Hand-over after the visit to the regional water authority.

They survey dykes and river banks from the air and want an octocopter drone that carries its payload in an open box under the hub. They buy by public tender. We should plan for 200 a year, since other authorities call off the same contract.

What they need:
- Payload up to 2.5 kg, in boxes up to 90 x 110 x 70 mm.
- 12 minutes in the air with their own survey camera. The camera weighs 160 g and measures 64 x 76 x 36 mm, with a 28 mm lens in the middle of its underside. It has two M3 threads 48 mm apart and runs on 9 to 17 V.
- It flies waypoints, triggers the camera and logs each exposure. The pilot must see at a glance which way it points.
- Ready to fly with the camera, no more than 3.5 kg.
- With the propellers off, it must go into the existing van racks: bays 800 mm square and 400 mm high.
- It lands on gravel, stubble and flat roofs, at up to 1 m/s with full payload. The lens stays at least 40 mm off level ground.
- With the camera aboard, the loss of any one motor must still allow a controlled landing.
- Dry weather only, in air up to 40 °C.
- Crews must be able to change a propeller or a worn landing foot on site, with hand tools at most.

The tender scores price heavily. Without the camera, our cost to make one should stay under 1,800 euros. Processes and suppliers are open.

---

**What it has to lift**

Ready to fly with the camera, I budget 3.1 kg. Swapping the 0.16 kg camera for 2.5 kg of payload gives 5.44 kg, or 53.4 N. Steering needs about twice that in thrust, or 13.4 N a rotor on average. I aim for 15 N, as the rotors won't share the work evenly. The other cases are a 1 m/s landing at 5.44 kg, which is 2.7 J, and one dead motor at 3.1 kg.

**Eight rotors in an 800 mm bay**

I take 12 x 3.8 inch propellers, 305 mm across, with their axes 326 mm apart. Eight equal arms would then be 426 mm long. With 20 mm of tube beyond each motor, the smallest square round them is about 828 mm, which doesn't fit the bay. Alternating arms of 460 and 353 mm keep the same spacing but make a nearly square plan. Turned 45 degrees, the aircraft fits a square of 2 x (353 + 20) = 746 mm.

**Turning on the spot**

Low-pitch propellers give little reaction torque: 0.25 N m at 15 N, as if the thrust acted on a 17 mm lever. I lean each motor 3 degrees sideways on a wedge, so that its thrust helps. That adds 460 x sin 3° = 24 mm on the long arms and 18 mm on the short ones, and costs 0.1% of lift. The price is uneven work: in steady hover the short-arm rotors carry 16% more. The lean also brings every second pair of discs closer, to about 17 mm.

**Rotor and drive**

The drive is direct, from an outrunner 35 mm across wound for 770 rpm/V, or 0.0124 N m per ampere. Held to 20 A it gives 0.25 N m. At 7,700 rpm that is 202 W, against an ideal 139 W for 15 N from this disc, so 15 N is plausible but has to be measured. In hover at full payload a short-arm rotor lifts 7.2 N and needs 0.12 N m, against a rated 0.2.

We buy stators, magnets and bearings. Base, bell cap and flux ring are turned. Two 684 bearings sit 23.5 mm apart on a 4 mm shaft of stainless steel 420, and a clip under the lower one takes the thrust. The propellers are moulded in PA6-GF30, 800 of each hand a year. Their blade roots still need a spin test.

**Arms that also cool the controllers**

Each arm is 10 x 10 x 1 mm square tube in aluminium 6063-T6. At the hub plates' edge, 15 N x 369 mm over a section modulus of 98 mm³ gives 56 MPa. If the rim took no load, the outer screw hole would see 85 MPa, half of the yield of about 170. Carbon tube would be lighter, but it costs more and conducts heat poorly.

The conduction matters because air under a closed dome can't cool eight motor controllers. Each controller therefore lies on gap filler and an aluminium T, which stands on its arm through a window in the top plate. The arm runs out into the rotor's wash. I estimate 1.5 W per controller in loaded hover and 19 K/W to the air, so about 28 K.

**Hub and dome**

Two identical plates, 182 mm across, clamp the arms between them. They are routed from 1.5 mm phenolic laminate. Routing needs no mould, and one drawing serves both plates, which suits the price aim. Cut carbon plate would be stiffer but dearer.

The power board stands 10 mm above the top plate, with the controllers in recesses round it. Flight, navigation and satellite boards stack on four rubber dampers. A PETG dome covers them, vacuum-formed on one raised tool; an injection mould would not pay back on 200 a year.

**Payload box and battery**

The cage hangs on four columns of aluminium posts, which use rim screw positions the hub already has. The lowest posts are 85 mm long and stand 110 x 130 mm apart. After post widths and the nuts overhead, 104 x 124 x 80 mm stays free. The tray's underside is 52 mm above the floor.

The battery lies on the upper deck under two straps. On top of the hub it would sit under the dome, and every battery change would start with screws.

**Landing on gravel**

Bent metal legs stay bent after a hard landing. I use two arches routed from 8 mm nylon sheet, which spring back. On their own, the narrow legs would cut into a soft foot, so two 12 mm aluminium skids join them and spread the load: 53.4 N over 2 x 240 x 12 mm is 9.3 kPa.

A foam frame, 325 x 267 x 85 mm, snaps onto the skids from below and peels off by hand. It is sawn from plank and joined with loose tenons and hot melt, without a mould. From the lens, its lower inside edge lies 58 degrees off vertical at the nearest side, so it stays out of a normal field of view.

**Supply and wiring**

In hover with the camera, the ideal power is 141 W. With half of the input lost, the battery gives 283 W, or 19 A at 14.8 V. Twelve minutes take 3.8 Ah, so a 6.6 Ah pack leaves a reserve.

Every motor has its own controller behind its own 30 A fuse, and a controller that loses its supply lets go of the data bus. A short that blows one fuse then leaves the other motors running. There is no main fuse, because nothing may cut the supply in flight.

Phase wires run inside the arms, through rubber grommets, to keyed plugs. Three arms carry light strips, white at the nose and blue at the rear. A modem takes the waypoints, and the navigation board triggers the camera and logs to a memory card.

**Building and servicing it**

Motors are built first and screwed to their arms. The arms are lowered onto screws standing in the lower plate, and the top plate follows, with the motor plugs passed through its windows. Then come legs, heat spreaders, power board, board stack, cage, foam and dome. Battery and propellers go on last, and the main plug is mated at the very end.

On site, one M5 nut frees a propeller. Changing an arm is a bench job, since its heat spreader has to be prised off.

**Check against the brief**

- Payload 2.5 kg: met on calculated thrust. With yaw balanced, the rotors give 112 N against 53.4 N. To be confirmed on a thrust stand.
- Payload box 90 x 110 x 70 mm: met, with 104 x 124 x 80 mm free. The gaps between the posts are 14 mm wider than even the largest box, so a loose one could slide out in flight. The tray therefore has a slot at the middle of each side of that box, for two crossed hook-and-loop straps. The longer loop takes about 370 mm, so both straps are 20 x 450 mm. They come loose with every aircraft and aren't in the model, as they would cross the camera's lens. The foam frame comes off first to let the largest in.
- 12 minutes with the camera: met by calculation. At full payload the draw is about 44 A, and 80% of the pack lasts only 7 minutes. That is the price of a 650 g battery.
- Camera: met. The tray has its screw holes and a 44 mm lens opening, and the four-cell pack runs from 16.8 V full to about 12 V empty, within the camera's 9 to 17 V.
- Waypoints, trigger and log: the hardware is there; the firmware is to be tested. Heading: the nose has a blue arm and white lights, the rear has blue lights; how well they show in sunlight is to be tested.
- Mass 3.5 kg: met on the 3.1 kg estimate, to be weighed.
- Van bay: met, 746 mm square and 324 mm high.
- Lens 40 mm off the ground: met when standing, 52 mm. How far it dips as the legs give in a landing is to be worked out and tested; if that is more than the 12 mm in hand, shorter lower posts must raise the tray.
- Landing at 1 m/s: to be tested. I estimate up to 47 MPa in the legs against a yield of 60. An 8 cm drop is their limit. Gravel, stubble and flat roofs belong in that test. Stalks taller than 52 mm would reach the lens, so the buyer has to say how high the stubble stands.
- One motor lost: lift is enough. With a short-arm rotor and its opposite stopped, 56 N remains against 30.4 N. Control is to be tested. At full payload that leaves only 5%, too little to steer with. The flight board must therefore be set to keep the opposite rotor running, which leaves about 84 N. Control in that state is to be tested at 5.44 kg before release.
- Air at 40 °C: to be tested. The estimate is about 68 °C at the controllers in loaded hover.
- Dry weather: suits the design, as the dome's vent is open.
- Service on site: met for propellers and foot.
- Cost: not costed. Stock tube, routed laminate, the formed dome and sawn foam serve it. Parts and labour still have to be priced against the 1,800 euros before release.

One more limit: the motor plugs are rated 15 A continuous and the main plug 90 A. Full thrust, at 20 A a motor and 160 A in all, is for short bursts only.

design.py (build123d, millimetres) builds the pieces and their assembly, and ends with product, the parts list, where each made piece names the folder of its shop programs. Its other words: bodies: what moves as one, the first standing still; joins: how the copies of a body hold; joints: a tree, each at 0 in the pose drawn; cables: drawn only; order: each copy with the way it comes from, and how far; show: about six seconds of the product at work; in_place: wound, tied or threaded where it sits; carries: the load of its use; yearly: how many are made in a year; spec: the ratings, loads, sizes and flows of such a product; drives: what moves each axis; tools: tool points with their payload; balances: it walks, flies, swims or balances; tolerances: datums, sizes and fits that matter, by piece. Part 1 of 2:

FILE: design.py
"""Eight-rotor survey drone with hoop legs, a payload cage and a foam foot frame."""
import math

from build123d import *


# Layout. Arms count clockwise from the nose (+x); odd arms are long and their rotors turn clockwise.
ARMS = range(8)
LONG_ARMS, SHORT_ARMS, LIT_ARMS = ARMS[0::2], ARMS[1::2], (0, 3, 5)
ARM_PITCH = 45
ARM_Z = 243
LONG_REACH, SHORT_REACH = 460, 353
LEAN = 3
BLADE_ANGLES = (-34, -8, -28, -65, -26, 75, 8, -36)
M3, M3_CLOSE, M3_CLEAR, NUT_H, LOCKNUT_H = 3, 3.2, 3.4, 2.4, 4
LEAD_IN = 0.3

# Arm tubes; x is the radius from the hub
TUBE, TUBE_WALL = 10, 1
ARM_ROOT, OVERHANG = 24, 20
STACK_PITCH = 45  # hole square of the flight boards
DAMPER_R = STACK_PITCH / math.sqrt(2)
INNER_SCREWS = (DAMPER_R, 52)
SLOT_L, SLOT_W = 18, 6.6
EXIT_R = 69.5  # wires leave through the tube's left wall, on its neutral axis
ENTRY_X = -33  # wires enter from below; from the motor axis
GROMMET_WALL, GROMMET_LIP = 0.6, 0.6
SHAFT_HOLE = 6
SCREW_ACCESS_D, SCREW_SEAT_DEPTH = 6, 0.2  # motor screws pass the lower wall and bear inside the upper one
EDGE_BREAK = 0.3  # on the tube's tip and the mouths of the access holes
ACCESS_RIM_D = SCREW_ACCESS_D + 2 * EDGE_BREAK

# Hub; heights are from the tubes' centre plane
PLATE_R, PLATE_T, PLATE_BORE = 91, 1.5, 32
PLATE_FACE = TUBE / 2 + PLATE_T
RIM_SCREW_R, RIM_SCREW_SIDE = 85, 7
SPACER_R, SPACER_H, SPACER_AF, STUD_L = 66, 10, 5.5, 6
STACK_STUD_L = 8  # passes a board and still takes two diameters of nylon
PLATE_WINDOW_R, PLATE_WINDOW_D = 49, 14
LEAD_WINDOW, LEAD_WINDOW_Y = (20, 9), 16  # beside each arm; passes a motor plug
TIE_W, TIE_T, TIE_PLAY, TIE_HEAD = 2.5, 1, 0.2, (4.5, 4.5, 3.5)
HOLDER_ANGLES = (-67.5, 112.5)
HOLDER_R, HOLDER_BOLT, HOLDER_BAR, HOLDER_NOSE, HOLDER_PILOT = 79, 6, 8, 7, 1.7
PILOT_DEPTH = 8
DAMPER_D, DAMPER_H, DAMPER_Z = 8, 15, PLATE_FACE + LOCKNUT_H  # on the locknuts of the long arms

# Dome
DOME_WALL = 1
DOME_RIM_R, DOME_RIM_Z, DOME_SKIRT_Z, DOME_DRAFT = 95, -7, 7, 3
DOME_STEP = 1.5
DOME_SHOULDER, DOME_SHOULDER_Z = 49, 67
DOME_TOP, DOME_TOP_DIAGONAL, DOME_TOP_Z = 22, 28, 81  # square top
DOME_CORNER = 4
DOME_VENT = 20
DOME_NOTCH, DOME_HOLE = 11, 2.4
DOME_SCREW_R = DOME_RIM_R + DOME_RIM_Z * math.tan(math.radians(DOME_DRAFT))

# Motor; heights are from the underside of its base
WEDGE_L, WEDGE_W, WEDGE_T, WEDGE_BORE, WEDGE_HOLE = 32, 11, 2, 8.2, 3.6
MOTOR_D, FOOT_D = 35, 31
BASE_FLOOR, BASE_TAPER, BASE_H, TROUGH_D = 4.5, 7, 9.5, 30
MOUNT_ALONG, MOUNT_ACROSS = 25, 19  # the two M3 pairs of a 35 mm outrunner
WINDOW_W, WINDOW_R, WINDOW_H = 6, 11.5, 7.5
COLUMN_D, COLUMN_H, COLUMN_BORE, SHOULDER_D = 11.96, 27.5, 7.5, 14
SHAFT_D, BEARING_D, BEARING_W, INNER_RING_D = 4, 9, 4, 5.6  # bearing 684 with C4 clearance, as both rings are pressed
SEAT_D, JOURNAL_D = BEARING_D - 0.012, SHAFT_D + 0.004  # N7 and k5
SEAT_BAND, JOURNAL_BAND = [-0.007, 0.008], [-0.003, 0.002]  # the limits of N7 and k5, from these sizes
CAP_BORE = SHAFT_D - 0.02  # pressed on the shaft
TEETH, POLES = 12, 14
STATOR_D, STATOR_BORE, STATOR_Z, STATOR_H = 28, 12, 11.5, 13
YOKE_D, SHOE_D, TOOTH_W, SLOT_GAP = 15.6, 26, 2.4, 1.6
COIL_IN, COIL_OUT, END_TURN = (8, 3.9), (12.6, 6), 2.2  # radius and width
RING_Z, RING_H, RING_BORE = 10, 17.5, 32
MAGNET_Z, MAGNET_H, MAGNET_ARC, AIR_GAP = 11, 14, 20, 0.35
CAP_SPIGOT_Z, CAP_SEAT_Z = MAGNET_Z + MAGNET_H, RING_Z + RING_H
CAP_SPIGOT_D, CAP_RECESS_D, CAP_ROOF_Z = RING_BORE + 0.05, 30, 29
CAP_EDGE_Z, CAP_TOP_Z, CAP_TOP_D = 30, 34, 21
PILOT_D, PILOT_TOP_Z = 8.96, 39
VENTS, VENT_R, VENT_D = 6, 12.8, 4
GRUB_D, GRUB_Z, GRUB_L, GRUB_ANGLE = 2.5, 36.5, 3, 60
SHAFT_END_Z, SHAFT_FLAT, SHAFT_FLAT_L = -1.8, 1.4, 3  # the flat has a shoulder over the grub screw
CLIP_GROOVE_D, CLIP_GROOVE_W, CLIP_D, CLIP_T = 3.2, 0.65, 7, 0.6  # DIN 6799 3.2
THRUST_BORE, THRUST_H = 4.1, 1.45
CARRIER_D, CARRIER_TOP_Z, CARRIER_BORE, CARRIER_BORE_DEPTH = CAP_TOP_D, 41.5, 9, 5.3
CARRIER_SCREW_R, CARRIER_SCREW_D, CARRIER_HOLE, CARRIER_SEAT_Z, SCALLOP_D = 7.4, 2.5, 2.7, 37, 5
CARRIER_SCREW_ANGLES = (0, 120, 240)
PROP_PILOT_D, PROP_PILOT_H = 8.9, 2.5
STUD_D, STUD_PITCH, STUD_TOP_Z, STUD_THREAD = 5, 0.8, 61, 13.5
WASHER_D, WASHER_BORE, WASHER_T = 16, 5.3, 1.5

# Propeller, 12 x 3.8 inch
PROP_PITCH, ROOT_ANGLE = 96.5, 24
HUB_D, HUB_H, HUB_BORE, HUB_RECESS_D, HUB_RECESS_H, MOULD_DRAFT = 16, 7, 5.1, 9.1, 3.5, 1
CAMBER, CAMBER_AT, TRAILING_EDGE = 0.055, 0.4, 0.4  # shares of the chord, and mm
# A blade rises only a little from its root, so that its centrifugal pull and its thrust bend the root against each other
# radius, chord, thickness, height of mid-chord, forward sweep
BLADE = ((6, 11, 3.8, 3, 0), (14, 12, 3.8, 3.2, 0), (24, 17, 3.6, 3.8, 0.5), (36, 24.5, 3.4, 5, 1), (50, 30, 3.2, 5, 1.5),
         (66, 32, 3, 4.8, 1.5), (85, 31, 2.7, 4.6, 1), (105, 28, 2.3, 4.6, 0.5), (124, 23, 2, 4.6, -0.5), (138, 17.5, 1.7, 4.6, -1.5),
         (147, 12, 1.4, 4.6, -2.5), (152.5, 5, 1.1, 4.6, -3.5))
AIRFOIL = ((0, 0), (0.02, 0.39), (0.1, 0.78), (0.3, 1), (0.55, 0.83), (0.8, 0.44), (1, 0))  # share of the chord from the nose, share of the thickness

# Lights
LEDS, LED_PITCH, LED_SIZE = 6, 16.7, (3.5, 2.8, 1.9)
STRIP_L, STRIP_W, STRIP_T, STRIP_END = 100, 8, 0.4, -44.5
SLEEVE_T, SLEEVE_GRIP = 0.25, 0.04

# Boards, all under the dome
BOARD_T = 1.6
POWER_Z, POWER_R = PLATE_FACE + SPACER_H, 76
DRIVER_R, DRIVER_L, DRIVER_W, DRIVER_GAP = 58, 36, 22, 0.2
SPREADER_R, SPREADER_L, SPREADER_WINDOW, WINDOW_CORNER = 67, 16, (18, 9), 1.5  # on each tube, under its controller's switches
SPREADER_FOOT, SPREADER_HEAD, SPREADER_FILLET, SPREADER_EDGE = 8, (20, 4), 2, 0.5
THERMAL_PAD_T = 2
SPREADER_H = POWER_Z - THERMAL_PAD_T - TUBE / 2
BOARD_HOLE, DAMPER_HOLE = 3.2, 10
BRIDGE_Y, BRIDGE_SPAN, BRIDGE_BEND, BRIDGE_LEG = 11.6, 6, 2, 5
POWER_BRIDGE_R, POWER_WIRE, POWER_HOLE = 45, 1.5, 1.7
BUS_BRIDGE_R, BUS_WIRE, BUS_HOLE = 51, 0.8, 1
PHASE_R, PHASE_PITCH, PHASE_PIN, PHASE_HOLE = 56, 3.5, 1.6, 1.8  # MR30 motor connector
MOTOR_SOCKET, MOTOR_PLUG_H, MOTOR_PLUG_IN = (5.3, 12.6, 9), 6, 5.5
SOCKET_WALL, SOCKET_KEY, PLUG_GRIP = 0.6, 1.2, 0.02
NOTCH_R, NOTCH_Y = 62, 20.5  # the leads of an arm pass the power board beside their controller
LIGHT_PADS, LIGHT_SOCKET = ((55, 16.5), (55, 18.5)), (6.3, 2.4)  # JST PH: pins, and the mouth's reach and height
BATTERY_PADS, BATTERY_HOLE = ((-3, 6.5), (-3, -6.5)), 4.6
BUZZER_PADS, PAYLOAD_PADS, UPRIGHT_SOCKET_H = ((10, 4.5), (10, 6.5)), ((7.5, -1.5), (11.5, -1.5)), 6  # JST PH, facing down
CABLE_HOLE_R, CABLE_HOLE_D = 12.5, 7
POWER_SOCKET_R, SOCKET_INSET, SOCKET_H = 25, 1.2, 1.7  # mouths of the ribbon sockets
STACK_W, STACK_CORNER, STACK_TURN = 53, 3, 45
FLIGHT_Z, NAVIGATION_Z, SATELLITE_Z = (DAMPER_Z + DAMPER_H + SPACER_H + n * (BOARD_T + SPACER_H) for n in range(3))
PORT_X = 7.5  # payload and telemetry sockets of the navigation board
RECEIVER, RECEIVER_R, RECEIVER_ANGLE = (27, 20, 7), 60, -22.5
MODEM, MODEM_ANGLE = (27, 18, 5), -67.5
BUZZER_D, BUZZER_H, BUZZER_OFFSET, BUZZER_ANGLE, BUZZER_SPACER_H = 12, 9, 11, 22.5, 15

# Hoop legs; heights are from the floor
HOOP_T, HOOP_DEPTH, HOOP_CROWN_DEPTH = 8, 8, 11
HOOP_HALF, HOOP_SPRING_Z, HOOP_CROWN_R = 108.5, 80, 80
HOOP_TOP_Z = ARM_Z - PLATE_FACE
HOOP_PAD_L, HOOP_PAD_H, HOOP_PAD_PROUD, HOOP_BLEND = 24, 15, 0.75, 3
SKID_D, SKID_WALL, SKID_L, SKID_Z = 12, 1, 240, 42  # inside the foam's side walls
EYE_D, EYE_BORE, EYE_LEAD_IN = 20, SKID_D - 0.1, 0.5

# Payload cage
POST_X, POST_Y = ((RIM_SCREW_R + way * RIM_SCREW_SIDE) / math.sqrt(2) for way in (-1, 1))
POST_LENGTHS, POST_AF = (55, 40, 85), 5
DECK_Z = [HOOP_TOP_Z - sum(POST_LENGTHS[:n + 1]) - (n + 1) * PLATE_T for n in range(3)]
DECK_EAR, DECK_WAIST, DECK_RIB, DECK_CORNER, DECK_GUSSET = 5, (52, 60), 6, 3, 14
SENSOR_X, SENSOR_Y, SENSOR_W, SENSOR_POST_H = 44, 52, 14, 12
TERMINAL = (10, 8, 10)
SENSOR_SOCKET, SENSOR_SOCKET_Y = (6, 10, 4), -3
TRAY_REAR, TRAY_BOW, LENS_HOLE = -78, 8, 44
PAYLOAD_BOX = (90, 110)  # the largest; the tray has a strap slot at each of its sides
CAMERA, LENS_D, LENS_H, CAMERA_SCREWS = (64, 76, 36), 28, 4, ((-24, -26), (24, -26))
BATTERY, BATTERY_X = (48, 150, 46), -12
BATTERY_REAR, BATTERY_FRONT, BATTERY_CORNER = BATTERY_X - BATTERY[0] / 2, BATTERY_X + BATTERY[0] / 2, 3
BED_Y, GRIP_PAD = 25, (42, 28, 1)
BATTERY_Z = DECK_Z[0] + PLATE_T + GRIP_PAD[2]
STRAP_W, STRAP_T, STRAP_Y, STRAP_PULL = 20, 1, 42, 0.2
STRAP_SLOT = (4, STRAP_W + 4)
STRAP_TAIL = ((-28, -42, 229.5), (10, -60, 229.5), (28, -70, 227), (46, -78, 211), (64, -81, 191))
PLUG, PLUG_AT = (10.5, 21, 20), (-68, 0, 185)
BALANCE_PLUG, BALANCE_AT, BALANCE_TILT = (8, 4.5, 15), (-6, -81, 201), 35

# Foam frame
FOAM_L, FOAM_H, FOAM_T = 325, 85, 50
FOAM_W = 2 * HOOP_HALF + FOAM_T
TENON_W, TENON_H, TENON_SUNK = 20, 34, 2
MORTISE_DEPTH = 28  # in the cross walls
MORTISE_R = 3  # left by the cutter
CROSS_X, SIDE_Y = (FOAM_L - FOAM_T) / 2, (FOAM_W - FOAM_T) / 2
CROSS_L, TENON_L = FOAM_W - 2 * FOAM_T, MORTISE_DEPTH + FOAM_T - TENON_SUNK
FOAM_NOTCH_Z, FOAM_NOTCH_R, FOAM_NOTCH_DEPTH = 50, 8, 3
SKID_GROOVE, EYE_POCKET = (SKID_L + SKID_D, SKID_D - 2), (HOOP_T + 6, EYE_D + 2)
SKID_SEAT, SKID_SEAT_H = (SKID_GROOVE[0] + 2, SKID_D), 9  # undercut at the groove's floor, whose lips snap over the skid

ON_FLOOR = (Align.CENTER, Align.CENTER, Align.MIN)
HANGING = (Align.CENTER, Align.CENTER, Align.MAX)


def reach(k):
    return SHORT_REACH if k % 2 else LONG_REACH


def lean(k):
    """Turn of a motor about its arm: clockwise rotors lean to the left."""
    return LEAN if k % 2 else -LEAN


def polar(r, angle):
    return r * math.cos(math.radians(angle)), r * math.sin(math.radians(angle))


def swung(x, y, angle):
    c, s = polar(1, angle)
    return x * c - y * s, x * s + y * c


def corners(x, y):
    return [(x, y), (-x, y), (-x, -y), (x, -y)]


# ---------------------------------------------------------------- arms and hub

def arm_tube(k):
    end = reach(k) + OVERHANG
    with BuildPart() as tube:
        with BuildSketch(Plane.YZ.offset(ARM_ROOT)):
            Rectangle(TUBE, TUBE)
            Rectangle(TUBE - 2 * TUBE_WALL, TUBE - 2 * TUBE_WALL, mode=Mode.SUBTRACT)
        extrude(amount=end - ARM_ROOT)
        chamfer(tube.edges().group_by(Axis.X)[-1], EDGE_BREAK)
        with Locations(*[(r, 0) for r in INNER_SCREWS]):
            Hole(M3_CLOSE / 2)
        with BuildSketch(Plane.XZ):
            with Locations((EXIT_R, 0)):
                SlotOverall(SLOT_L, SLOT_W)
        extrude(amount=-TUBE, mode=Mode.SUBTRACT)
        with BuildSketch():
            with Locations((reach(k), 0)):
                Circle(SHAFT_HOLE / 2)
        extrude(amount=TUBE, mode=Mode.SUBTRACT)
        with BuildSketch():
            with Locations((reach(k) + ENTRY_X, 0)):
                SlotOverall(SLOT_L, SLOT_W)
        extrude(amount=-TUBE, mode=Mode.SUBTRACT)
        with Locations(*[motor_seat(k) * Pos(way * MOUNT_ALONG / 2, 0, -motor_grip()) for way in (-1, 1)]):
            Cylinder(M3_CLEAR / 2, TUBE, align=ON_FLOOR, mode=Mode.SUBTRACT)
            Cylinder(SCREW_ACCESS_D / 2, 2 * TUBE, align=HANGING, mode=Mode.SUBTRACT)
            with Locations((0, 0, ACCESS_RIM_D / 2 - access_depth())):
                Cone(ACCESS_RIM_D, 0, ACCESS_RIM_D, align=HANGING, mode=Mode.SUBTRACT)
    return tube.part


def motor_seat(k):
    """The middle of a motor's underside, in its arm's coordinates."""
    return Pos(reach(k), 0, TUBE / 2 + WEDGE_T) * Rot(lean(k), 0, 0)


def motor_grip():
    return TUBE_WALL + WEDGE_T - SCREW_SEAT_DEPTH


def access_depth():
    """From the seat of a motor screw to the tube's underside, along the motor's axis."""
    return (TUBE + WEDGE_T) / math.cos(math.radians(LEAN)) - motor_grip()


def make_long_arm():
    return arm_tube(LONG_ARMS[0])


def make_short_arm():
    return arm_tube(SHORT_ARMS[0])


RIM_HOLES = [swung(RIM_SCREW_R, way * RIM_SCREW_SIDE, -ARM_PITCH * k) for k in ARMS for way in (1, -1)]
INNER_HOLES = [polar(r, -ARM_PITCH * k) for k in ARMS for r in INNER_SCREWS]
SPACER_HOLES = [polar(SPACER_R, ARM_PITCH * (k + 0.5)) for k in ARMS]
HOLDER_HOLES = [swung(HOLDER_R, way * HOLDER_BOLT, angle) for angle in HOLDER_ANGLES for way in (1, -1)]
PLATE_WINDOW = polar(PLATE_WINDOW_R, ARM_PITCH / 2)
PLATE_HOLES = INNER_HOLES + SPACER_HOLES + HOLDER_HOLES + RIM_HOLES


def make_centre_plate():
    with BuildPart() as plate:
        with BuildSketch():
            Circle(PLATE_R)
            Circle(PLATE_BORE / 2, mode=Mode.SUBTRACT)
            with PolarLocations(EXIT_R, len(ARMS)):
                with Locations((0, LEAD_WINDOW_Y)):
                    SlotOverall(*LEAD_WINDOW, mode=Mode.SUBTRACT)
            with PolarLocations(PLATE_WINDOW_R, len(ARMS), ARM_PITCH / 2):
                Circle(PLATE_WINDOW_D / 2, mode=Mode.SUBTRACT)
            with PolarLocations(SPREADER_R, len(ARMS)):
                RectangleRounded(*SPREADER_WINDOW, WINDOW_CORNER, mode=Mode.SUBTRACT)
        extrude(amount=PLATE_T)
        with Locations(*PLATE_HOLES):
            Hole(M3_CLOSE / 2)
    return plate.part


def dome_screw_plane(depth=0):
    """Tangent to the dome's skirt at the screw, depth under its outside."""
    out, up = polar(1, DOME_DRAFT)
    return Plane((DOME_SCREW_R, 0, 0), x_dir=(0, 1, 0), z_dir=(out, 0, up)).offset(-depth)


def make_cover_holder():
    with BuildPart() as holder:
        with BuildSketch():
            with Locations((HOLDER_R, 0)):
                SlotCenterToCenter(2 * HOLDER_BOLT, HOLDER_BAR, rotation=90)
                Rectangle(DOME_RIM_R - HOLDER_R, HOLDER_NOSE, align=(Align.MIN, Align.CENTER))
        extrude(amount=TUBE / 2, both=True)
        split(bisect_by=dome_screw_plane(DOME_WALL + 0.05), keep=Keep.BOTTOM)
        with Locations((HOLDER_R, HOLDER_BOLT), (HOLDER_R, -HOLDER_BOLT)):
            Hole(M3_CLEAR / 2)
        with Locations(dome_screw_plane(DOME_WALL)):
            Hole(HOLDER_PILOT / 2, PILOT_DEPTH)
    return holder.part


def dome_ring(z, radius):
    """A circle in sixteen arcs, which pair with the sides and corners of the octagon above."""
    marks = [ARM_PITCH * (k + share) for k in ARMS for share in (-0.48, 0.48)]
    return Face(Wire([Edge.make_three_point_arc(*[(*polar(radius, t), z) for t in (a, (a + b) / 2, b)]) for a, b in zip(marks, marks[1:] + [marks[0] + 360])]))


def dome_octagon(z, straight, diagonal, corner):
    """An octagon with round corners; its sides lie `straight` and `diagonal` from the axis in turn."""
    half = (diagonal - corner) * math.sqrt(2) - (straight - corner)
    centres = [swung(straight - corner, way * half, 90 * n) for n in range(4) for way in (-1, 1)]
    edges = []
    for k in ARMS:
        start, end = (Vector(*centres[n % 8], z) for n in (k, k + 1))
        out = [Vector(*polar(corner, ARM_PITCH * (k + share))) for share in (0, 0.5, 1)]
        edges += [Edge.make_line(start + out[0], end + out[0]), Edge.make_three_point_arc(*[end + way for way in out])]
    return Face(Wire(edges))


def dome_body(inset, below=0):
    """The dome's outside, or with inset its inside, carried on `below` the rim."""
    skirt = [(z, DOME_SCREW_R - z * math.tan(math.radians(DOME_DRAFT)) - inset) for z in (DOME_RIM_Z - below, DOME_SKIRT_Z - 0.4 * inset)]
    with BuildPart() as body:
        loft([*[dome_ring(z, r) for z, r in skirt],
              dome_ring(DOME_SKIRT_Z + DOME_STEP - 0.7 * inset, skirt[1][1] - DOME_STEP + 0.25 * inset),
              dome_octagon(DOME_SHOULDER_Z - 0.8 * inset, DOME_SHOULDER - 0.65 * inset, DOME_SHOULDER - 0.65 * inset, DOME_CORNER - 0.65 * inset),
              dome_octagon(DOME_TOP_Z - inset, DOME_TOP - 0.25 * inset, DOME_TOP_DIAGONAL - 0.25 * inset, DOME_CORNER - 0.25 * inset)], ruled=True)
    return body.part


def make_dome():
    outside, inside = dome_body(0), dome_body(DOME_WALL, below=1)
    with BuildPart() as dome:
        add(outside)
        add(inside, mode=Mode.SUBTRACT)
        with BuildSketch(Plane.XY.offset(DOME_NOTCH / 2)):
            with PolarLocations(DOME_RIM_R, len(ARMS)):
                Rectangle(DOME_NOTCH, DOME_NOTCH)
        extrude(amount=-2 * DOME_NOTCH, mode=Mode.SUBTRACT)
        with Locations(*[Rot(0, 0, angle) * dome_screw_plane().location for angle in HOLDER_ANGLES]):
            Hole(DOME_HOLE / 2, 3 * DOME_WALL)
        with Locations((0, 0, DOME_TOP_Z)):
            Hole(DOME_VENT / 2, 3 * DOME_WALL)
    return dome.part


# ---------------------------------------------------------------- motor and propeller

WEDGE_RISE = WEDGE_W / 2 * math.tan(math.radians(LEAN))
WEDGE_SECTION = [(-WEDGE_W / 2, 0), (WEDGE_W / 2, 0), (WEDGE_W / 2, WEDGE_T - WEDGE_RISE), (-WEDGE_W / 2, WEDGE_T + WEDGE_RISE)]
WEDGE_HOLES = ((-MOUNT_ALONG / 2, WEDGE_HOLE), (0, WEDGE_BORE), (MOUNT_ALONG / 2, WEDGE_HOLE))


def make_wedge():
    with BuildPart() as wedge:
        with BuildSketch(Plane.YZ):
            Polygon(*WEDGE_SECTION, align=None)
        extrude(amount=WEDGE_L / 2, both=True)
        for x, d in WEDGE_HOLES:
            with Locations((x, 0)):
                Hole(d / 2)
    return wedge.part


def bearing_seat(mouth, way):
    """(r, z) from the mouth of a bearing pocket to the bore under its shoulder."""
    floor = mouth + way * BEARING_W
    return [(SEAT_D / 2 + LEAD_IN, mouth), (SEAT_D / 2, mouth + way * LEAD_IN), (SEAT_D / 2, floor), (COLUMN_BORE / 2, floor)]


BASE_SKIRT = [(FOOT_D / 2, 0), (MOTOR_D / 2, BASE_TAPER), (MOTOR_D / 2, BASE_H)]
BASE_COLUMN = [(COLUMN_D / 2 - LEAD_IN, COLUMN_H), (COLUMN_D / 2, COLUMN_H - LEAD_IN), (COLUMN_D / 2, STATOR_Z), (SHOULDER_D / 2, STATOR_Z), (SHOULDER_D / 2, BASE_H)]
MOUNT_HOLES = [(MOUNT_ALONG / 2, 0), (0, MOUNT_ACROSS / 2), (-MOUNT_ALONG / 2, 0), (0, -MOUNT_ACROSS / 2)]
WINDOW_ANGLES = (45, 135, 225, 315)


def make_motor_base():
    with BuildPart() as base:
        with BuildSketch(Plane.XZ):
            Polygon(*BASE_SKIRT, *BASE_COLUMN[::-1], *bearing_seat(COLUMN_H, -1), *bearing_seat(0, 1)[::-1], align=None)
        revolve(axis=Axis.Z)
        with BuildSketch(Plane.XY.offset(BASE_FLOOR)):
            Circle(TROUGH_D / 2)
            Circle(SHOULDER_D / 2, mode=Mode.SUBTRACT)
        extrude(amount=BASE_H, mode=Mode.SUBTRACT)
        with BuildSketch():
            with PolarLocations(WINDOW_R + WINDOW_W, len(WINDOW_ANGLES), WINDOW_ANGLES[0]):
                SlotCenterToCenter(2 * WINDOW_W, WINDOW_W)
        extrude(amount=WINDOW_H, mode=Mode.SUBTRACT)
        with Locations(*MOUNT_HOLES):
            Hole(M3 / 2, BASE_H)
    return base.part


def make_stator_core():
    with BuildPart() as core:
        with BuildSketch(Plane.XY.offset(STATOR_Z)):
            Circle(STATOR_D / 2)
            Circle(SHOE_D / 2, mode=Mode.SUBTRACT)
            with PolarLocations(SHOE_D / 2, TEETH, 180 / TEETH):
                Rectangle(2 * TOOTH_W, SLOT_GAP, mode=Mode.SUBTRACT)
            with PolarLocations((YOKE_D + SHOE_D) / 4, TEETH):
                Rectangle((SHOE_D - YOKE_D) / 2 + 1, TOOTH_W)
            Circle(YOKE_D / 2)
            Circle(STATOR_BORE / 2, mode=Mode.SUBTRACT)
        extrude(amount=STATOR_H)
        chamfer(core.edges().filter_by(GeomType.CIRCLE).sort_by(SortBy.RADIUS)[:2], LEAD_IN)
    return core.part


def make_winding():
    with BuildPart() as coil:
        for radius, width in (COIL_IN, COIL_OUT):
            with BuildSketch(Plane.YZ.offset(radius)):
                RectangleRounded(width, STATOR_H + 2 * END_TURN, 1.5)
        loft(ruled=True)
        Box(STATOR_D, TOOTH_W, STATOR_H, mode=Mode.SUBTRACT)
    with BuildPart() as winding:
        with Locations((0, 0, STATOR_Z + STATOR_H / 2)):
            with PolarLocations(0, TEETH):
                add(coil.part)
        with BuildSketch(Plane.XY.offset(STATOR_Z - END_TURN + 0.5)):  # the coils' links
            Circle(COIL_IN[0] + 2)
            Circle(COIL_IN[0] + 0.5, mode=Mode.SUBTRACT)
        extrude(amount=-1)
    return winding.part


def ring(outside, bore, height, z=0):
    with BuildPart() as part:
        with BuildSketch(Plane.XY.offset(z)):
            Circle(outside / 2)
            Circle(bore / 2, mode=Mode.SUBTRACT)
        extrude(amount=height)
    return part.part


def make_outer_ring():
    return ring(BEARING_D, INNER_RING_D + 0.2, BEARING_W)


def make_inner_ring():
    return ring(INNER_RING_D, SHAFT_D, BEARING_W)


def make_thrust_washer():
    return ring(INNER_RING_D, THRUST_BORE, THRUST_H)


def make_prop_washer():
    return ring(WASHER_D, WASHER_BORE, WASHER_T)


RING_INSIDE = [(RING_BORE / 2 + LEAD_IN, CAP_SEAT_Z), (RING_BORE / 2, CAP_SEAT_Z - LEAD_IN), (RING_BORE / 2, RING_Z)]


def make_flux_ring():
    with BuildPart() as part:
        with BuildSketch(Plane.XZ):
            Polygon((MOTOR_D / 2, RING_Z), (MOTOR_D / 2, CAP_SEAT_Z), *RING_INSIDE, align=None)
        revolve(axis=Axis.Z)
    return part.part


def make_magnet():
    inside = STATOR_D / 2 + AIR_GAP
    with BuildPart() as magnet:
        with BuildSketch(Plane.XZ):
            with Locations((inside, MAGNET_Z)):
                Rectangle(RING_BORE / 2 - 0.02 - inside, MAGNET_H, align=Align.MIN)
        revolve(axis=Axis.Z, revolution_arc=MAGNET_ARC)
    return magnet.part


CAP_OUTSIDE = [(PILOT_D / 2 - LEAD_IN, PILOT_TOP_Z), (PILOT_D / 2, PILOT_TOP_Z - LEAD_IN), (PILOT_D / 2, CAP_TOP_Z), (CAP_TOP_D / 2, CAP_TOP_Z),
               (MOTOR_D / 2, CAP_EDGE_Z), (MOTOR_D / 2, CAP_SEAT_Z)]
CAP_SPIGOT = [(CAP_SPIGOT_D / 2 - LEAD_IN, CAP_SPIGOT_Z), (CAP_SPIGOT_D / 2, CAP_SPIGOT_Z + LEAD_IN), (CAP_SPIGOT_D / 2, CAP_SEAT_Z)]
CAP_RECESS = [(CAP_RECESS_D / 2, CAP_SPIGOT_Z), (CAP_RECESS_D / 2, CAP_ROOF_Z), (CAP_BORE / 2, CAP_ROOF_Z)]
CARRIER_HOLES = [polar(CARRIER_SCREW_R, angle) for angle in CARRIER_SCREW_ANGLES]
VENT_HOLES = [polar(VENT_R, 360 * (n + 0.5) / VENTS) for n in range(VENTS)]
GRUB_SEAT = Rot(0, 0, GRUB_ANGLE) * Pos(SHAFT_FLAT + GRUB_L, 0, GRUB_Z) * Rot(0, 90, 0)


def make_bell_cap():
    with BuildPart() as cap:
        with BuildSketch(Plane.XZ):
            Polygon(*CAP_SPIGOT, *CAP_OUTSIDE[::-1], (CAP_BORE / 2, PILOT_TOP_Z), *CAP_RECESS[::-1], align=None)
        revolve(axis=Axis.Z)
        with Locations(*VENT_HOLES):
            Hole(VENT_D / 2, PILOT_TOP_Z)
        with Locations(*CARRIER_HOLES):
            Hole(CARRIER_SCREW_D / 2, PILOT_TOP_Z)
        with Locations(GRUB_SEAT):
            Hole(GRUB_D / 2, GRUB_L + 0.5)
    return cap.part


def make_motor_shaft():
    with BuildPart() as shaft:
        with Locations((0, 0, SHAFT_END_Z)):
            Cylinder(JOURNAL_D / 2, PILOT_TOP_Z - SHAFT_END_Z, align=ON_FLOOR)
        chamfer(shaft.edges().filter_by(GeomType.CIRCLE), LEAD_IN)
        with BuildSketch():
            Circle(SHAFT_D)
            Circle(CLIP_GROOVE_D / 2, mode=Mode.SUBTRACT)
        extrude(amount=-CLIP_GROOVE_W, mode=Mode.SUBTRACT)
        with Locations((SHAFT_FLAT, 0, GRUB_Z)):
            Box(SHAFT_D, SHAFT_D, SHAFT_FLAT_L, align=(Align.MIN, Align.CENTER, Align.CENTER), mode=Mode.SUBTRACT)
    return shaft.part


def make_shaft_clip():
    with BuildPart() as clip:
        with BuildSketch():
            Circle(CLIP_D / 2)
            Circle(CLIP_GROOVE_D / 2, mode=Mode.SUBTRACT)
            Rectangle(CLIP_D, 0.8 * CLIP_GROOVE_D, align=(Align.MIN, Align.CENTER), mode=Mode.SUBTRACT)
        extrude(amount=CLIP_T)
    return clip.part


CARRIER_OUTSIDE = [(STUD_D / 2 - 0.5, STUD_TOP_Z), (STUD_D / 2, STUD_TOP_Z - 0.5), (STUD_D / 2, CARRIER_TOP_Z + PROP_PILOT_H),
                   (PROP_PILOT_D / 2 - LEAD_IN, CARRIER_TOP_Z + PROP_PILOT_H), (PROP_PILOT_D / 2, CARRIER_TOP_Z + PROP_PILOT_H - LEAD_IN),
                   (PROP_PILOT_D / 2, CARRIER_TOP_Z), (CARRIER_D / 2 - 1, CARRIER_TOP_Z), (CARRIER_D / 2, CARRIER_TOP_Z - 1), (CARRIER_D / 2, CAP_TOP_Z)]
CARRIER_INSIDE = [(CARRIER_BORE / 2 + LEAD_IN, CAP_TOP_Z), (CARRIER_BORE / 2, CAP_TOP_Z + LEAD_IN), (CARRIER_BORE / 2, CAP_TOP_Z + CARRIER_BORE_DEPTH)]


def make_prop_carrier():
    with BuildPart() as carrier:
        with BuildSketch(Plane.XZ):
            Polygon(*CARRIER_OUTSIDE[::-1], (0, STUD_TOP_Z), (0, CAP_TOP_Z + CARRIER_BORE_DEPTH), *CARRIER_INSIDE[::-1], align=None)
        revolve(axis=Axis.Z)
        with BuildSketch(Plane.XY.offset(CARRIER_SEAT_Z)):
            with PolarLocations(CARRIER_SCREW_R + SCALLOP_D / 2, len(CARRIER_HOLES)):
                SlotCenterToCenter(SCALLOP_D, SCALLOP_D)
        extrude(amount=CARRIER_TOP_Z - CARRIER_SEAT_Z, mode=Mode.SUBTRACT)
        with Locations(*CARRIER_HOLES):
            Hole(CARRIER_HOLE / 2, CARRIER_TOP_Z)
    return carrier.part


def chord_line(row, hand):
    """Leading and trailing edge of a blade section, at mid-thickness; hand is 1 for anticlockwise."""
    radius, chord, _, height, sweep = row
    run, rise = polar(chord / 2, min(ROOT_ANGLE, math.degrees(math.atan(PROP_PITCH / (2 * math.pi * radius)))))
    return [Vector(radius, hand * (sweep + way * run), height + way * rise) for way in (1, -1)]


def camber_point(row, hand, share):
    """The middle of a blade section, that share of the chord behind its nose."""
    nose, tail = chord_line(row, hand)
    span = CAMBER_AT if share < CAMBER_AT else 1 - CAMBER_AT
    return nose + (tail - nose) * share + Vector(0, 0, CAMBER * row[1] * (1 - ((share - CAMBER_AT) / span) ** 2))


def blade_section(row, hand):
    """A cambered aerofoil: one curve from the trailing edge round the nose and back."""
    stations = [(way, *station) for way, side in ((1, AIRFOIL[:0:-1]), (-1, AIRFOIL)) for station in side]
    points = [camber_point(row, hand, share) + Vector(0, 0, way * (thick * (row[2] - TRAILING_EDGE * share) + TRAILING_EDGE * share) / 2) for way, share, thick in stations]
    curve = Edge.make_spline(points, parameters=[1 - way * math.sqrt(share) for way, share, _ in stations])
    return Face(Wire([curve, Edge.make_line(points[-1], points[0])]))


def propeller(hand):
    with BuildPart() as blade:
        loft([blade_section(row, hand) for row in BLADE])
    with BuildPart() as prop:
        with BuildSketch(Plane.XY.offset(BLADE[0][3])):
            Circle(HUB_D / 2)
        waist = prop.pending_faces[0]
        extrude(amount=HUB_H - BLADE[0][3], taper=MOULD_DRAFT)
        extrude(waist, amount=BLADE[0][3], dir=(0, 0, -1))
        with PolarLocations(0, 2):
            add(blade.part)
        draft = math.tan(math.radians(MOULD_DRAFT))
        with BuildSketch(Plane.XZ):
            Polygon((0, 0), (HUB_RECESS_D / 2 + HUB_RECESS_H * draft, 0), (HUB_RECESS_D / 2, HUB_RECESS_H), (0, HUB_RECESS_H), align=None)
        revolve(axis=Axis.Z, mode=Mode.SUBTRACT)
        Hole(HUB_BORE / 2)
    return prop.part


def make_propeller_cw():
    return propeller(-1)


def make_propeller_ccw():
    return propeller(1)


# ---------------------------------------------------------------- boards

def bridge_holes(radius, side):
    """Both holes of a wire bridge in its arm's coordinates: in the controller, then in the power board."""
    return [(radius, side * (BRIDGE_Y + way * BRIDGE_SPAN / 2)) for way in (-1, 1)]


BRIDGES = ((POWER_BRIDGE_R, POWER_HOLE), (BUS_BRIDGE_R, BUS_HOLE))
DAMPER_HOLES = [polar(DAMPER_R, -ARM_PITCH * k) for k in LONG_ARMS]
CABLE_HOLE = polar(CABLE_HOLE_R, STACK_TURN - 90)
PHASE_PADS = [(PHASE_R - DRIVER_R, side * PHASE_PITCH) for side in (1, 0, -1)]
STACK_HOLES = corners(STACK_PITCH / 2, STACK_PITCH / 2)


def make_power_board():
    with BuildPart() as board:
        with BuildSketch():
            Circle(POWER_R)
            with PolarLocations(DRIVER_R - DRIVER_L / 2 - DRIVER_GAP, len(ARMS)):
                RectangleRounded(2 * DRIVER_L, DRIVER_W + 2 * DRIVER_GAP, 1, align=(Align.MIN, Align.CENTER), mode=Mode.SUBTRACT)
            with PolarLocations(NOTCH_R, len(ARMS)):
                RectangleRounded(DRIVER_L, NOTCH_Y, 2, align=Align.MIN, mode=Mode.SUBTRACT)
        extrude(amount=BOARD_T)
        for holes, d in ((SPACER_HOLES, BOARD_HOLE), (DAMPER_HOLES, DAMPER_HOLE), ([CABLE_HOLE], CABLE_HOLE_D), (BATTERY_PADS, BATTERY_HOLE)):
            with Locations(*holes):
                Hole(d / 2)
        for radius, d in BRIDGES:
            with Locations(*[swung(*bridge_holes(radius, side)[1], ARM_PITCH * k) for k in ARMS for side in (1, -1)]):
                Hole(d / 2)
    return board.part


def make_motor_controller():
    with BuildPart() as board:
        with BuildSketch():
            RectangleRounded(DRIVER_L, DRIVER_W, 1)
        extrude(amount=BOARD_T)
        for radius, d in BRIDGES:
            with Locations(*[bridge_holes(radius - DRIVER_R, side)[0] for side in (1, -1)]):
                Hole(d / 2)
        with Locations(*PHASE_PADS):
            Hole(PHASE_HOLE / 2)
    return board.part


def make_heat_spreader():
    """A T that takes a controller's heat through the top plate to its arm, which lies in the rotor's wash."""
    with BuildPart() as spreader:
        with BuildSketch(Plane.YZ) as section:
            Rectangle(SPREADER_FOOT, SPREADER_H, align=(Align.CENTER, Align.MIN))
            with Locations((0, SPREADER_H)):
                Rectangle(*SPREADER_HEAD, align=(Align.CENTER, Align.MAX))
            roots = section.vertices().group_by(Axis.Y)[1].sort_by(Axis.X)[1:3]
            fillet(section.vertices() - roots, SPREADER_EDGE)
            fillet(section.vertices().sort_by_distance((0, SPREADER_H - SPREADER_HEAD[1]))[:2], SPREADER_FILLET)
        extrude(amount=SPREADER_L / 2, both=True)
    return spreader.part


def stack_board():
    with BuildPart() as board:
        with BuildSketch():
            RectangleRounded(STACK_W, STACK_W, STACK_CORNER)
        extrude(amount=BOARD_T)
        with Locations(*STACK_HOLES):
            Hole(BOARD_HOLE / 2)
    return board.part


def make_flight_board():
    return stack_board()


def make_navigation_board():
    return stack_board()


def make_satellite_board():
    return stack_board()


def wire_bridge(d):
    with BuildPart() as bridge:
        with BuildLine(Plane.YZ) as path:
            FilletPolyline((-BRIDGE_SPAN / 2, 0), (-BRIDGE_SPAN / 2, BRIDGE_LEG), (BRIDGE_SPAN / 2, BRIDGE_LEG), (BRIDGE_SPAN / 2, 0), radius=BRIDGE_BEND)
        with BuildSketch():
            with Locations((0, -BRIDGE_SPAN / 2)):
                Circle(d / 2)
        sweep(path=path.wire())
    return bridge.part


def make_power_bridge():
    return wire_bridge(POWER_WIRE)


def make_bus_bridge():
    return wire_bridge(BUS_WIRE)


# ---------------------------------------------------------------- legs, cage and foam frame

def hoop_arch(way):
    """A three-centre arch: the hoop's outside (way 1) or inside (-1); y is the height over the floor."""
    half, crown_r = HOOP_HALF + way * HOOP_DEPTH / 2, HOOP_CROWN_R + way * HOOP_DEPTH / 2
    crown = Vector(0, HOOP_TOP_Z - HOOP_PAD_PROUD - HOOP_CROWN_DEPTH * (1 - way) / 2 - crown_r)
    flank_r = (half ** 2 + (crown.Y - HOOP_SPRING_Z) ** 2 - crown_r ** 2) / (2 * (half - crown_r))
    blend = crown + (crown - Vector(half - flank_r, HOOP_SPRING_Z)).normalized() * crown_r
    with BuildSketch() as arch:
        with BuildLine():
            Polyline((0, SKID_Z), (half, SKID_Z), (half, HOOP_SPRING_Z))
            RadiusArc((half, HOOP_SPRING_Z), blend, -flank_r)
            RadiusArc(blend, crown + Vector(0, crown_r), -crown_r)
            mirror(about=Plane.YZ)
        make_face()
    return arch.sketch


HOOP_EYES = [(way * HOOP_HALF, SKID_Z) for way in (1, -1)]


def make_hoop():
    outside, inside = hoop_arch(1), hoop_arch(-1)
    with BuildPart() as hoop:
        with BuildSketch() as outline:
            add(outside)
            add(inside, mode=Mode.SUBTRACT)
            with Locations((0, HOOP_TOP_Z - HOOP_PAD_H / 2)):
                Trapezoid(HOOP_PAD_L + 2 * HOOP_PAD_H, HOOP_PAD_H, 45)
            fillet(outline.vertices().filter_by_position(Axis.Y, HOOP_TOP_Z - HOOP_PAD_H - 1, HOOP_TOP_Z), HOOP_BLEND)
            with Locations(*HOOP_EYES):
                Circle(EYE_D / 2)
            fillet(outline.vertices().filter_by_position(Axis.Y, SKID_Z + 1, SKID_Z + EYE_D / 2), 2 * HOOP_BLEND)
        extrude(amount=HOOP_T / 2, both=True)
        with Locations(*[(*eye, HOOP_T / 2) for eye in HOOP_EYES]):
            CounterSinkHole(EYE_BORE / 2, EYE_BORE / 2 + EYE_LEAD_IN, counter_sink_angle=90)
        with Locations(Plane.XZ.offset(-HOOP_TOP_Z)):
            with GridLocations(2 * RIM_SCREW_SIDE, 0, 2, 1):
                Hole(M3_CLEAR / 2, 2 * HOOP_PAD_H)
    return hoop.part


def make_skid():
    with BuildPart() as skid:
        Cylinder(SKID_D / 2, SKID_L)
        chamfer(skid.edges().filter_by(GeomType.CIRCLE), EYE_LEAD_IN)
        Hole(SKID_D / 2 - SKID_WALL)
    return skid.part


POST_HOLES = corners(POST_X, POST_Y)
SENSOR_HOLES = [(SENSOR_X, SENSOR_Y), (SENSOR_X, -SENSOR_Y)]


def ribbed_deck(battery):
    """The battery's deck has a bed under each strap, which ends at the pack's front face and is slotted at its rear face."""
    tip_x, tip_y = POST_X + DECK_EAR, POST_Y + DECK_EAR
    waists = [(0, DECK_WAIST[1]), (-DECK_WAIST[0], 0), (0, -DECK_WAIST[1]), (DECK_WAIST[0], 0)]
    with BuildSketch() as outline:
        Polygon(*[point for pair in zip(corners(tip_x, tip_y), waists) for point in pair], align=None)
    with BuildSketch() as windows:
        offset(outline.sketch, -DECK_RIB, kind=Kind.INTERSECTION)
        for way in (1, -1):
            Rectangle(4 * tip_y, DECK_RIB, rotation=way * math.degrees(math.atan2(POST_Y, POST_X)), mode=Mode.SUBTRACT)
        with Locations(*corners(SENSOR_X, SENSOR_Y)):  # gussets at the posts
            Circle(DECK_GUSSET, mode=Mode.SUBTRACT)
        if battery:
            with Locations(*[(BATTERY_FRONT, way * (BED_Y + tip_y / 2)) for way in (1, -1)]):
                Rectangle(2 * tip_x, tip_y, align=(Align.MAX, Align.CENTER), mode=Mode.SUBTRACT)
        fillet([v for v in windows.vertices() if min(abs(v.X), abs(v.Y)) > 1 or math.hypot(v.X, v.Y) < 2 * DECK_RIB], DECK_CORNER)
        if battery:
            with Locations(*[(BATTERY_REAR - STRAP_SLOT[0] / 2, way * STRAP_Y) for way in (1, -1)]):
                SlotOverall(*STRAP_SLOT[::-1], rotation=90)
    with BuildPart() as deck:
        with BuildSketch() as plan:
            add(outline.sketch)
            fillet(plan.vertices(), DECK_EAR - 1)
            add(windows.sketch, mode=Mode.SUBTRACT)
        extrude(amount=PLATE_T)
        with Locations(*POST_HOLES, *([] if battery else SENSOR_HOLES)):
            Hole(M3_CLEAR / 2)
    return deck.part


def make_battery_deck():
    return ribbed_deck(True)


def make_deck():
    return ribbed_deck(False)


def make_payload_tray():
    front, side = POST_X + DECK_EAR, POST_Y + DECK_EAR
    with BuildPart() as tray:
        with BuildSketch() as plan:
            with BuildLine():
                Line((front, -side), (front, side))
                ThreePointArc((front, side), (0, side + TRAY_BOW), (-front, side))
                Polyline((-front, side), (TRAY_REAR, DECK_WAIST[1]), (TRAY_REAR, -DECK_WAIST[1]), (-front, -side))
                ThreePointArc((-front, -side), (0, -side - TRAY_BOW), (front, -side))
            make_face()
            fillet(plan.vertices(), DECK_EAR)
            Circle(LENS_HOLE / 2, mode=Mode.SUBTRACT)
            for size, angle in zip(PAYLOAD_BOX, (0, 90)):  # two crossed straps hold a box; they come loose, as they would cover the lens
                with PolarLocations((size + STRAP_SLOT[0]) / 2, 2, angle):
                    SlotOverall(*STRAP_SLOT[::-1], rotation=90, mode=Mode.SUBTRACT)
        extrude(amount=PLATE_T)
        with Locations(*POST_HOLES, *CAMERA_SCREWS):
            Hole(M3_CLEAR / 2)
    return tray.part

def make_foam_side_wall():
    """Lies flat: x along the aircraft, y the height over the floor."""
    with BuildPart() as wall:
        with BuildSketch():
            Rectangle(FOAM_L, FOAM_H, align=(Align.CENTER, Align.MIN))
            with Locations((0, FOAM_H / 2)):
                with GridLocations(2 * CROSS_X, 0, 2, 1):
                    RectangleRounded(TENON_W, TENON_H, MORTISE_R, mode=Mode.SUBTRACT)
            with Locations((0, FOAM_NOTCH_Z)):
                with GridLocations(FOAM_L + 2 * (FOAM_NOTCH_R - FOAM_NOTCH_DEPTH), 0, 2, 1):
                    Circle(FOAM_NOTCH_R, mode=Mode.SUBTRACT)
        extrude(amount=FOAM_T / 2, both=True)
        with BuildSketch(Plane.XZ.offset(SKID_D / 2 - SKID_Z)):
            SlotOverall(*SKID_GROOVE)
        extrude(amount=-FOAM_H, mode=Mode.SUBTRACT)
        with BuildSketch(Plane.XZ.offset(SKID_D / 2 - SKID_Z)):
            SlotOverall(*SKID_SEAT)
        extrude(amount=-SKID_SEAT_H, mode=Mode.SUBTRACT)
        with BuildSketch(Plane.XZ.offset(EYE_D / 2 - SKID_Z)):
            with GridLocations(2 * RIM_SCREW_R, 0, 2, 1):
                RectangleRounded(*EYE_POCKET, SKID_GROOVE[1] / 2)
        extrude(amount=-FOAM_H, mode=Mode.SUBTRACT)
    return wall.part


def make_foam_cross_wall():
    """Lies flat: x across the aircraft, y the height over the floor."""
    with BuildPart() as wall:
        Box(CROSS_L, FOAM_H, FOAM_T, align=(Align.CENTER, Align.MIN, Align.CENTER))
        with BuildSketch(*[Plane((way * CROSS_L / 2, FOAM_H / 2, 0), x_dir=(0, 0, 1), z_dir=(way, 0, 0)) for way in (1, -1)]):
            RectangleRounded(TENON_W, TENON_H, MORTISE_R)
        extrude(amount=-MORTISE_DEPTH, mode=Mode.SUBTRACT)
    return wall.part


def make_foam_tenon():
    with BuildPart() as tenon:
        with BuildSketch():
            RectangleRounded(TENON_W, TENON_H, MORTISE_R)
        extrude(amount=TENON_L)
    return tenon.part


# ---------------------------------------------------------------- bought parts

def screw(d, length, head_d, head_h, crown, socket):
    with BuildPart() as part:
        Cylinder(head_d / 2, head_h, align=ON_FLOOR)
        fillet(part.edges().sort_by(Axis.Z)[-1], crown)
        with BuildSketch(Plane.XY.offset(head_h)):
            RegularPolygon(socket / 2, 6, major_radius=False)
        extrude(amount=-head_h / 2, mode=Mode.SUBTRACT)
        Cylinder(d / 2, length, align=HANGING)
    return part.part


def make_button_screw(length):
    return screw(M3, length, 5.7, 1.65, 1.3, 2)


def make_pan_screw(length):
    return screw(M3, length, 5.6, 2.4, 1.2, 2)


def make_carrier_screw():
    return screw(CARRIER_SCREW_D, 8, 4.5, 2.5, 0.2, 2)


def make_dome_screw():
    return screw(2.2, 6.5, 4.2, 1.8, 0.7, 1.3)


def make_grub_screw():
    with BuildPart() as grub:
        Cylinder(GRUB_D / 2, GRUB_L, align=HANGING)
        with BuildSketch():
            RegularPolygon(0.65, 6, major_radius=False)
        extrude(amount=-GRUB_L / 2, mode=Mode.SUBTRACT)
    return grub.part


def make_nut(d=M3, flats=5.5, height=NUT_H, collar=0):
    with BuildPart() as nut:
        with BuildSketch():
            RegularPolygon(flats / 2, 6, major_radius=False)
        extrude(amount=height)
        if collar:
            Cylinder(flats / 2 - 0.15, height + collar, align=ON_FLOOR)
        Hole(d / 2)
    return nut.part


def make_spacer(height, flats=SPACER_AF, stud=STUD_L):
    """M3 socket at z = 0, M3 stud on top."""
    with BuildPart() as spacer:
        with BuildSketch():
            RegularPolygon(flats / 2, 6, major_radius=False)
        extrude(amount=height)
        Cylinder(M3 / 2, height + stud, align=ON_FLOOR)
        Hole(M3 / 2, STUD_L + 2)
    return spacer.part


def make_damper():
    with BuildPart() as damper:
        Cylinder(DAMPER_D / 2, DAMPER_H, align=ON_FLOOR)
        Cylinder(M3 / 2, DAMPER_H + STUD_L, align=ON_FLOOR)
        Hole(M3 / 2, STUD_L - 2)
    return damper.part


def block(size, radius, align=ON_FLOOR):
    with BuildPart() as part:
        Box(*size, align=align)
        if radius:
            fillet(part.edges(), radius)
    return part.part


def keyed_section(inset):
    """Outline of an MR30 connector; two bevelled corners let the plug in one way round."""
    with BuildSketch() as section:
        Rectangle(MOTOR_SOCKET[0] - 2 * inset, MOTOR_SOCKET[1] - 2 * inset)
        chamfer(section.vertices().group_by(Axis.X)[0], SOCKET_KEY - inset / 2)
    return section.sketch


def make_motor_socket():
    outside, inside = keyed_section(0), keyed_section(SOCKET_WALL)
    with BuildPart() as socket:
        extrude(outside, amount=MOTOR_SOCKET[2])
        extrude(Pos(0, 0, MOTOR_SOCKET[2]) * inside, amount=-MOTOR_PLUG_IN, mode=Mode.SUBTRACT)
        with GridLocations(0, PHASE_PITCH, 1, 3):
            Cylinder(PHASE_PIN / 2, BOARD_T + 1, align=HANGING)
    return socket.part


def make_motor_plug():
    outside, inside = keyed_section(0), keyed_section(SOCKET_WALL - PLUG_GRIP)
    with BuildPart() as plug:
        extrude(inside, amount=-MOTOR_PLUG_IN)
        chamfer(plug.edges().group_by(Axis.Z)[0], LEAD_IN)
        extrude(outside, amount=MOTOR_PLUG_H)
    return plug.part


def make_grommet():
    """Sits in a slot of the tube's wall, whose middle is z = 0."""
    with BuildPart() as grommet:
        with BuildSketch():
            SlotOverall(SLOT_L + 2 * GROMMET_LIP, SLOT_W + 2 * GROMMET_LIP)
            SlotOverall(SLOT_L - 2 * GROMMET_WALL, SLOT_W - 2 * GROMMET_WALL, mode=Mode.SUBTRACT)
        extrude(amount=TUBE_WALL / 2 + GROMMET_WALL, both=True)
        with BuildSketch():
            Rectangle(2 * SLOT_L, 2 * SLOT_W)
            SlotOverall(SLOT_L, SLOT_W, mode=Mode.SUBTRACT)
        extrude(amount=TUBE_WALL / 2, both=True, mode=Mode.SUBTRACT)
    return grommet.part


def make_cable_tie():
    """Through two windows of both plates, round the rear arm and the battery leads."""
    side, low = PLATE_WINDOW[1] - PLATE_WINDOW_D / 2 + TIE_PLAY, UNDER_HUB_Z - BATTERY_LEAD_D / 2
    lead = BATTERY_PADS[0][1] + BATTERY_LEAD_D / 4
    with BuildSketch(Plane.YZ) as inside:
        Polygon((side, PLATE_FACE), (-side, PLATE_FACE), (-side, UNDER_HUB_Z + 2), (-lead, low), (lead, low), (side, UNDER_HUB_Z + 2), align=None)
    with BuildPart() as tie:
        extrude(offset(inside.sketch, TIE_T, mode=Mode.PRIVATE), amount=TIE_W / 2, both=True)
        extrude(inside.sketch, amount=TIE_W / 2, both=True, mode=Mode.SUBTRACT)
        with Locations((0, 0, low)):
            Box(*TIE_HEAD, align=HANGING)
    return tie.part


def make_light_strip():
    return block((STRIP_L, STRIP_W, STRIP_T), 0, HANGING)


def make_led():
    return block(LED_SIZE, 0, HANGING)


def make_shrink_sleeve():
    half, low = TUBE / 2 - SLEEVE_GRIP, -TUBE / 2 - STRIP_T - LED_SIZE[2]
    with BuildSketch(Plane.YZ) as inside:
        Polygon((half, half), (-half, half), (-half, -TUBE / 2 - STRIP_T), (-LED_SIZE[1] / 2, low), (LED_SIZE[1] / 2, low), (half, -TUBE / 2 - STRIP_T), align=None)
    with BuildPart() as sleeve:
        extrude(offset(inside.sketch, SLEEVE_T, mode=Mode.PRIVATE), amount=STRIP_L / 2, both=True)
        extrude(inside.sketch, amount=STRIP_L / 2, both=True, mode=Mode.SUBTRACT)
    return sleeve.part


def make_receiver():
    return block(RECEIVER, 1, HANGING)


def make_modem():
    return block(MODEM, 1, HANGING)


def make_buzzer():
    with BuildPart() as buzzer:
        with BuildSketch():
            SlotCenterPoint((BUZZER_OFFSET / 2, 0), (0, 0), BUZZER_D + 1)
        extrude(amount=-BOARD_T)
        Hole(BOARD_HOLE / 2)
        with Locations((BUZZER_OFFSET, 0)):
            Cylinder(BUZZER_D / 2, BUZZER_H, align=ON_FLOOR)
        with Locations((BUZZER_OFFSET, 0, BUZZER_H)):
            Hole(1, 2)
    return buzzer.part


def make_battery():
    return block(BATTERY, BATTERY_CORNER)


def make_thermal_pad():
    return block((SPREADER_L, SPREADER_HEAD[0], THERMAL_PAD_T), 0, HANGING)


def make_grip_pad():
    return block(GRIP_PAD, 0)


def strap_loop(tail):
    """Drawn tight round the battery and the bed of its deck; x and z as fitted."""
    top = BATTERY_Z + BATTERY[2] - STRAP_PULL
    with BuildSketch(Plane.XZ.offset(STRAP_Y)) as inside:
        Polygon((BATTERY_FRONT, DECK_Z[0]), (BATTERY_FRONT, top), (BATTERY_REAR, top), (BATTERY_REAR, DECK_Z[0]), align=None)
        fillet(inside.vertices().group_by(Axis.Y)[-1], BATTERY_CORNER)
    with BuildPart() as strap:
        extrude(offset(inside.sketch, STRAP_T, mode=Mode.PRIVATE), amount=STRAP_W / 2, both=True)
        if tail:
            for x, y, z in STRAP_TAIL:
                with BuildSketch(Plane.YZ.offset(x)):
                    with Locations((y, z)):
                        Rectangle(STRAP_W, 1.4 * STRAP_T)
            loft(ruled=True)
        extrude(inside.sketch, amount=STRAP_W / 2, both=True, mode=Mode.SUBTRACT)
    return strap.part


def make_battery_strap():
    return strap_loop(False)


def make_long_strap():
    return strap_loop(True)


def make_supply_plug():
    with BuildPart() as plug:
        with BuildSketch():
            RectangleRounded(*PLUG[:2], 3)
        extrude(amount=PLUG[2])
        with BuildSketch():
            RectangleRounded(PLUG[0] - 2, PLUG[1] - 2, 2)
        extrude(amount=PLUG[2] / 2, mode=Mode.SUBTRACT)
    return plug.part


def make_battery_plug():
    with BuildPart() as plug:
        with BuildSketch():
            RectangleRounded(*PLUG[:2], 3)
        extrude(amount=-PLUG[2] * 0.7)
        with BuildSketch():
            RectangleRounded(PLUG[0] - 2, PLUG[1] - 2, 2)
        extrude(amount=PLUG[2] / 2)
    return plug.part


def make_balance_plug():
    with BuildPart() as plug:
        Box(*BALANCE_PLUG)
        with Locations((0, -BALANCE_PLUG[1] / 2)):
            with Locations((0, 0, -5), (0, 0, 5)):
                Box(BALANCE_PLUG[0], 1.4, 1)  # key ribs
    return plug.part


def make_sensor_board():
    with BuildPart() as board:
        with BuildSketch():
            RectangleRounded(SENSOR_W, 2 * SENSOR_Y + 8, 2)
        extrude(amount=BOARD_T)
        with GridLocations(0, 2 * SENSOR_Y, 1, 2):
            Hole(BOARD_HOLE / 2)
    return board.part


def make_sensor_terminal():
    return block(TERMINAL, 0.5)


def make_sensor_socket():
    return block(SENSOR_SOCKET, 0.3)


def make_camera():
    with BuildPart() as camera:
        Box(*CAMERA, align=ON_FLOOR)
        fillet(camera.edges().filter_by(Axis.Z), 5)
        Cylinder(LENS_D / 2, PLATE_T, align=HANGING)
        with Locations((0, 0, -PLATE_T)):
            Hole(LENS_D / 2 - 4, LENS_H)
        with Locations(*CAMERA_SCREWS):
            Hole(M3 / 2, STUD_L)
    return camera.part


# ---------------------------------------------------------------- places

FLIP = Rot(180, 0, 0)
HUB = Pos(0, 0, ARM_Z)
ARM = [HUB * Rot(0, 0, -ARM_PITCH * k) for k in ARMS]
MOTOR = [ARM[k] * motor_seat(k) for k in ARMS]
ROTOR = [MOTOR[k] * Rot(0, 0, BLADE_ANGLES[k] + ARM_PITCH * k) for k in ARMS]
STRIP = {k: ARM[k] * Pos(reach(k) + STRIP_END - STRIP_L / 2, 0, -TUBE / 2) for k in LIT_ARMS}
STACK = HUB * Rot(0, 0, STACK_TURN)
BUZZER_SEAT = HUB * Rot(0, 0, BUZZER_ANGLE) * Pos(SPACER_R, 0, -PLATE_FACE - BUZZER_SPACER_H)
BALANCE_SEAT = Pos(BALANCE_AT) * Rot(0, BALANCE_TILT, 0)
BEARING_Z = (0, COLUMN_H - BEARING_W)
LOCKNUT_HOLES = [p for p in INNER_HOLES if p not in DAMPER_HOLES]
MOTOR_PLUG_Z = POWER_Z + BOARD_T + MOTOR_SOCKET[2]
HOOP_HOLES = corners(RIM_SCREW_R, RIM_SCREW_SIDE)
PLASTIC_HOLES = [p for p in RIM_HOLES if all(math.dist(p, q) > 1 for q in HOOP_HOLES + POST_HOLES)] + HOLDER_HOLES
POST_TOP_Z = [HOOP_TOP_Z, *DECK_Z[:2]]
SENSOR_Z = DECK_Z[1] + PLATE_T + SENSOR_POST_H


def over(holes, z, turn=Location()):
    return [Pos(x, y, z) * turn for x, y in holes]


# ---------------------------------------------------------------- cables

PHASE_D, THIN_D, BATTERY_LEAD_D, CORE_D, CORE_PITCH, DATA_D = 2, 1.3, 5, 1, 1.25, 2
LEAD_RUN_Z, LEAD_LOOP = 0.3, ((-25, 17, -16), (-28, 0, -16))
PHASE_RISE_Y, PHASE_RISES, PHASE_SLOPE = 14, {1: 64.5, 0: 67, -1: 69.5}, 18  # where each wire rises beside its arm
LIGHT_RISES = (72.5, 74)
UNDER_HUB_Z, DATA_RUN_Z = -PLATE_FACE - 5.2, -PLATE_FACE - MODEM[2] / 2
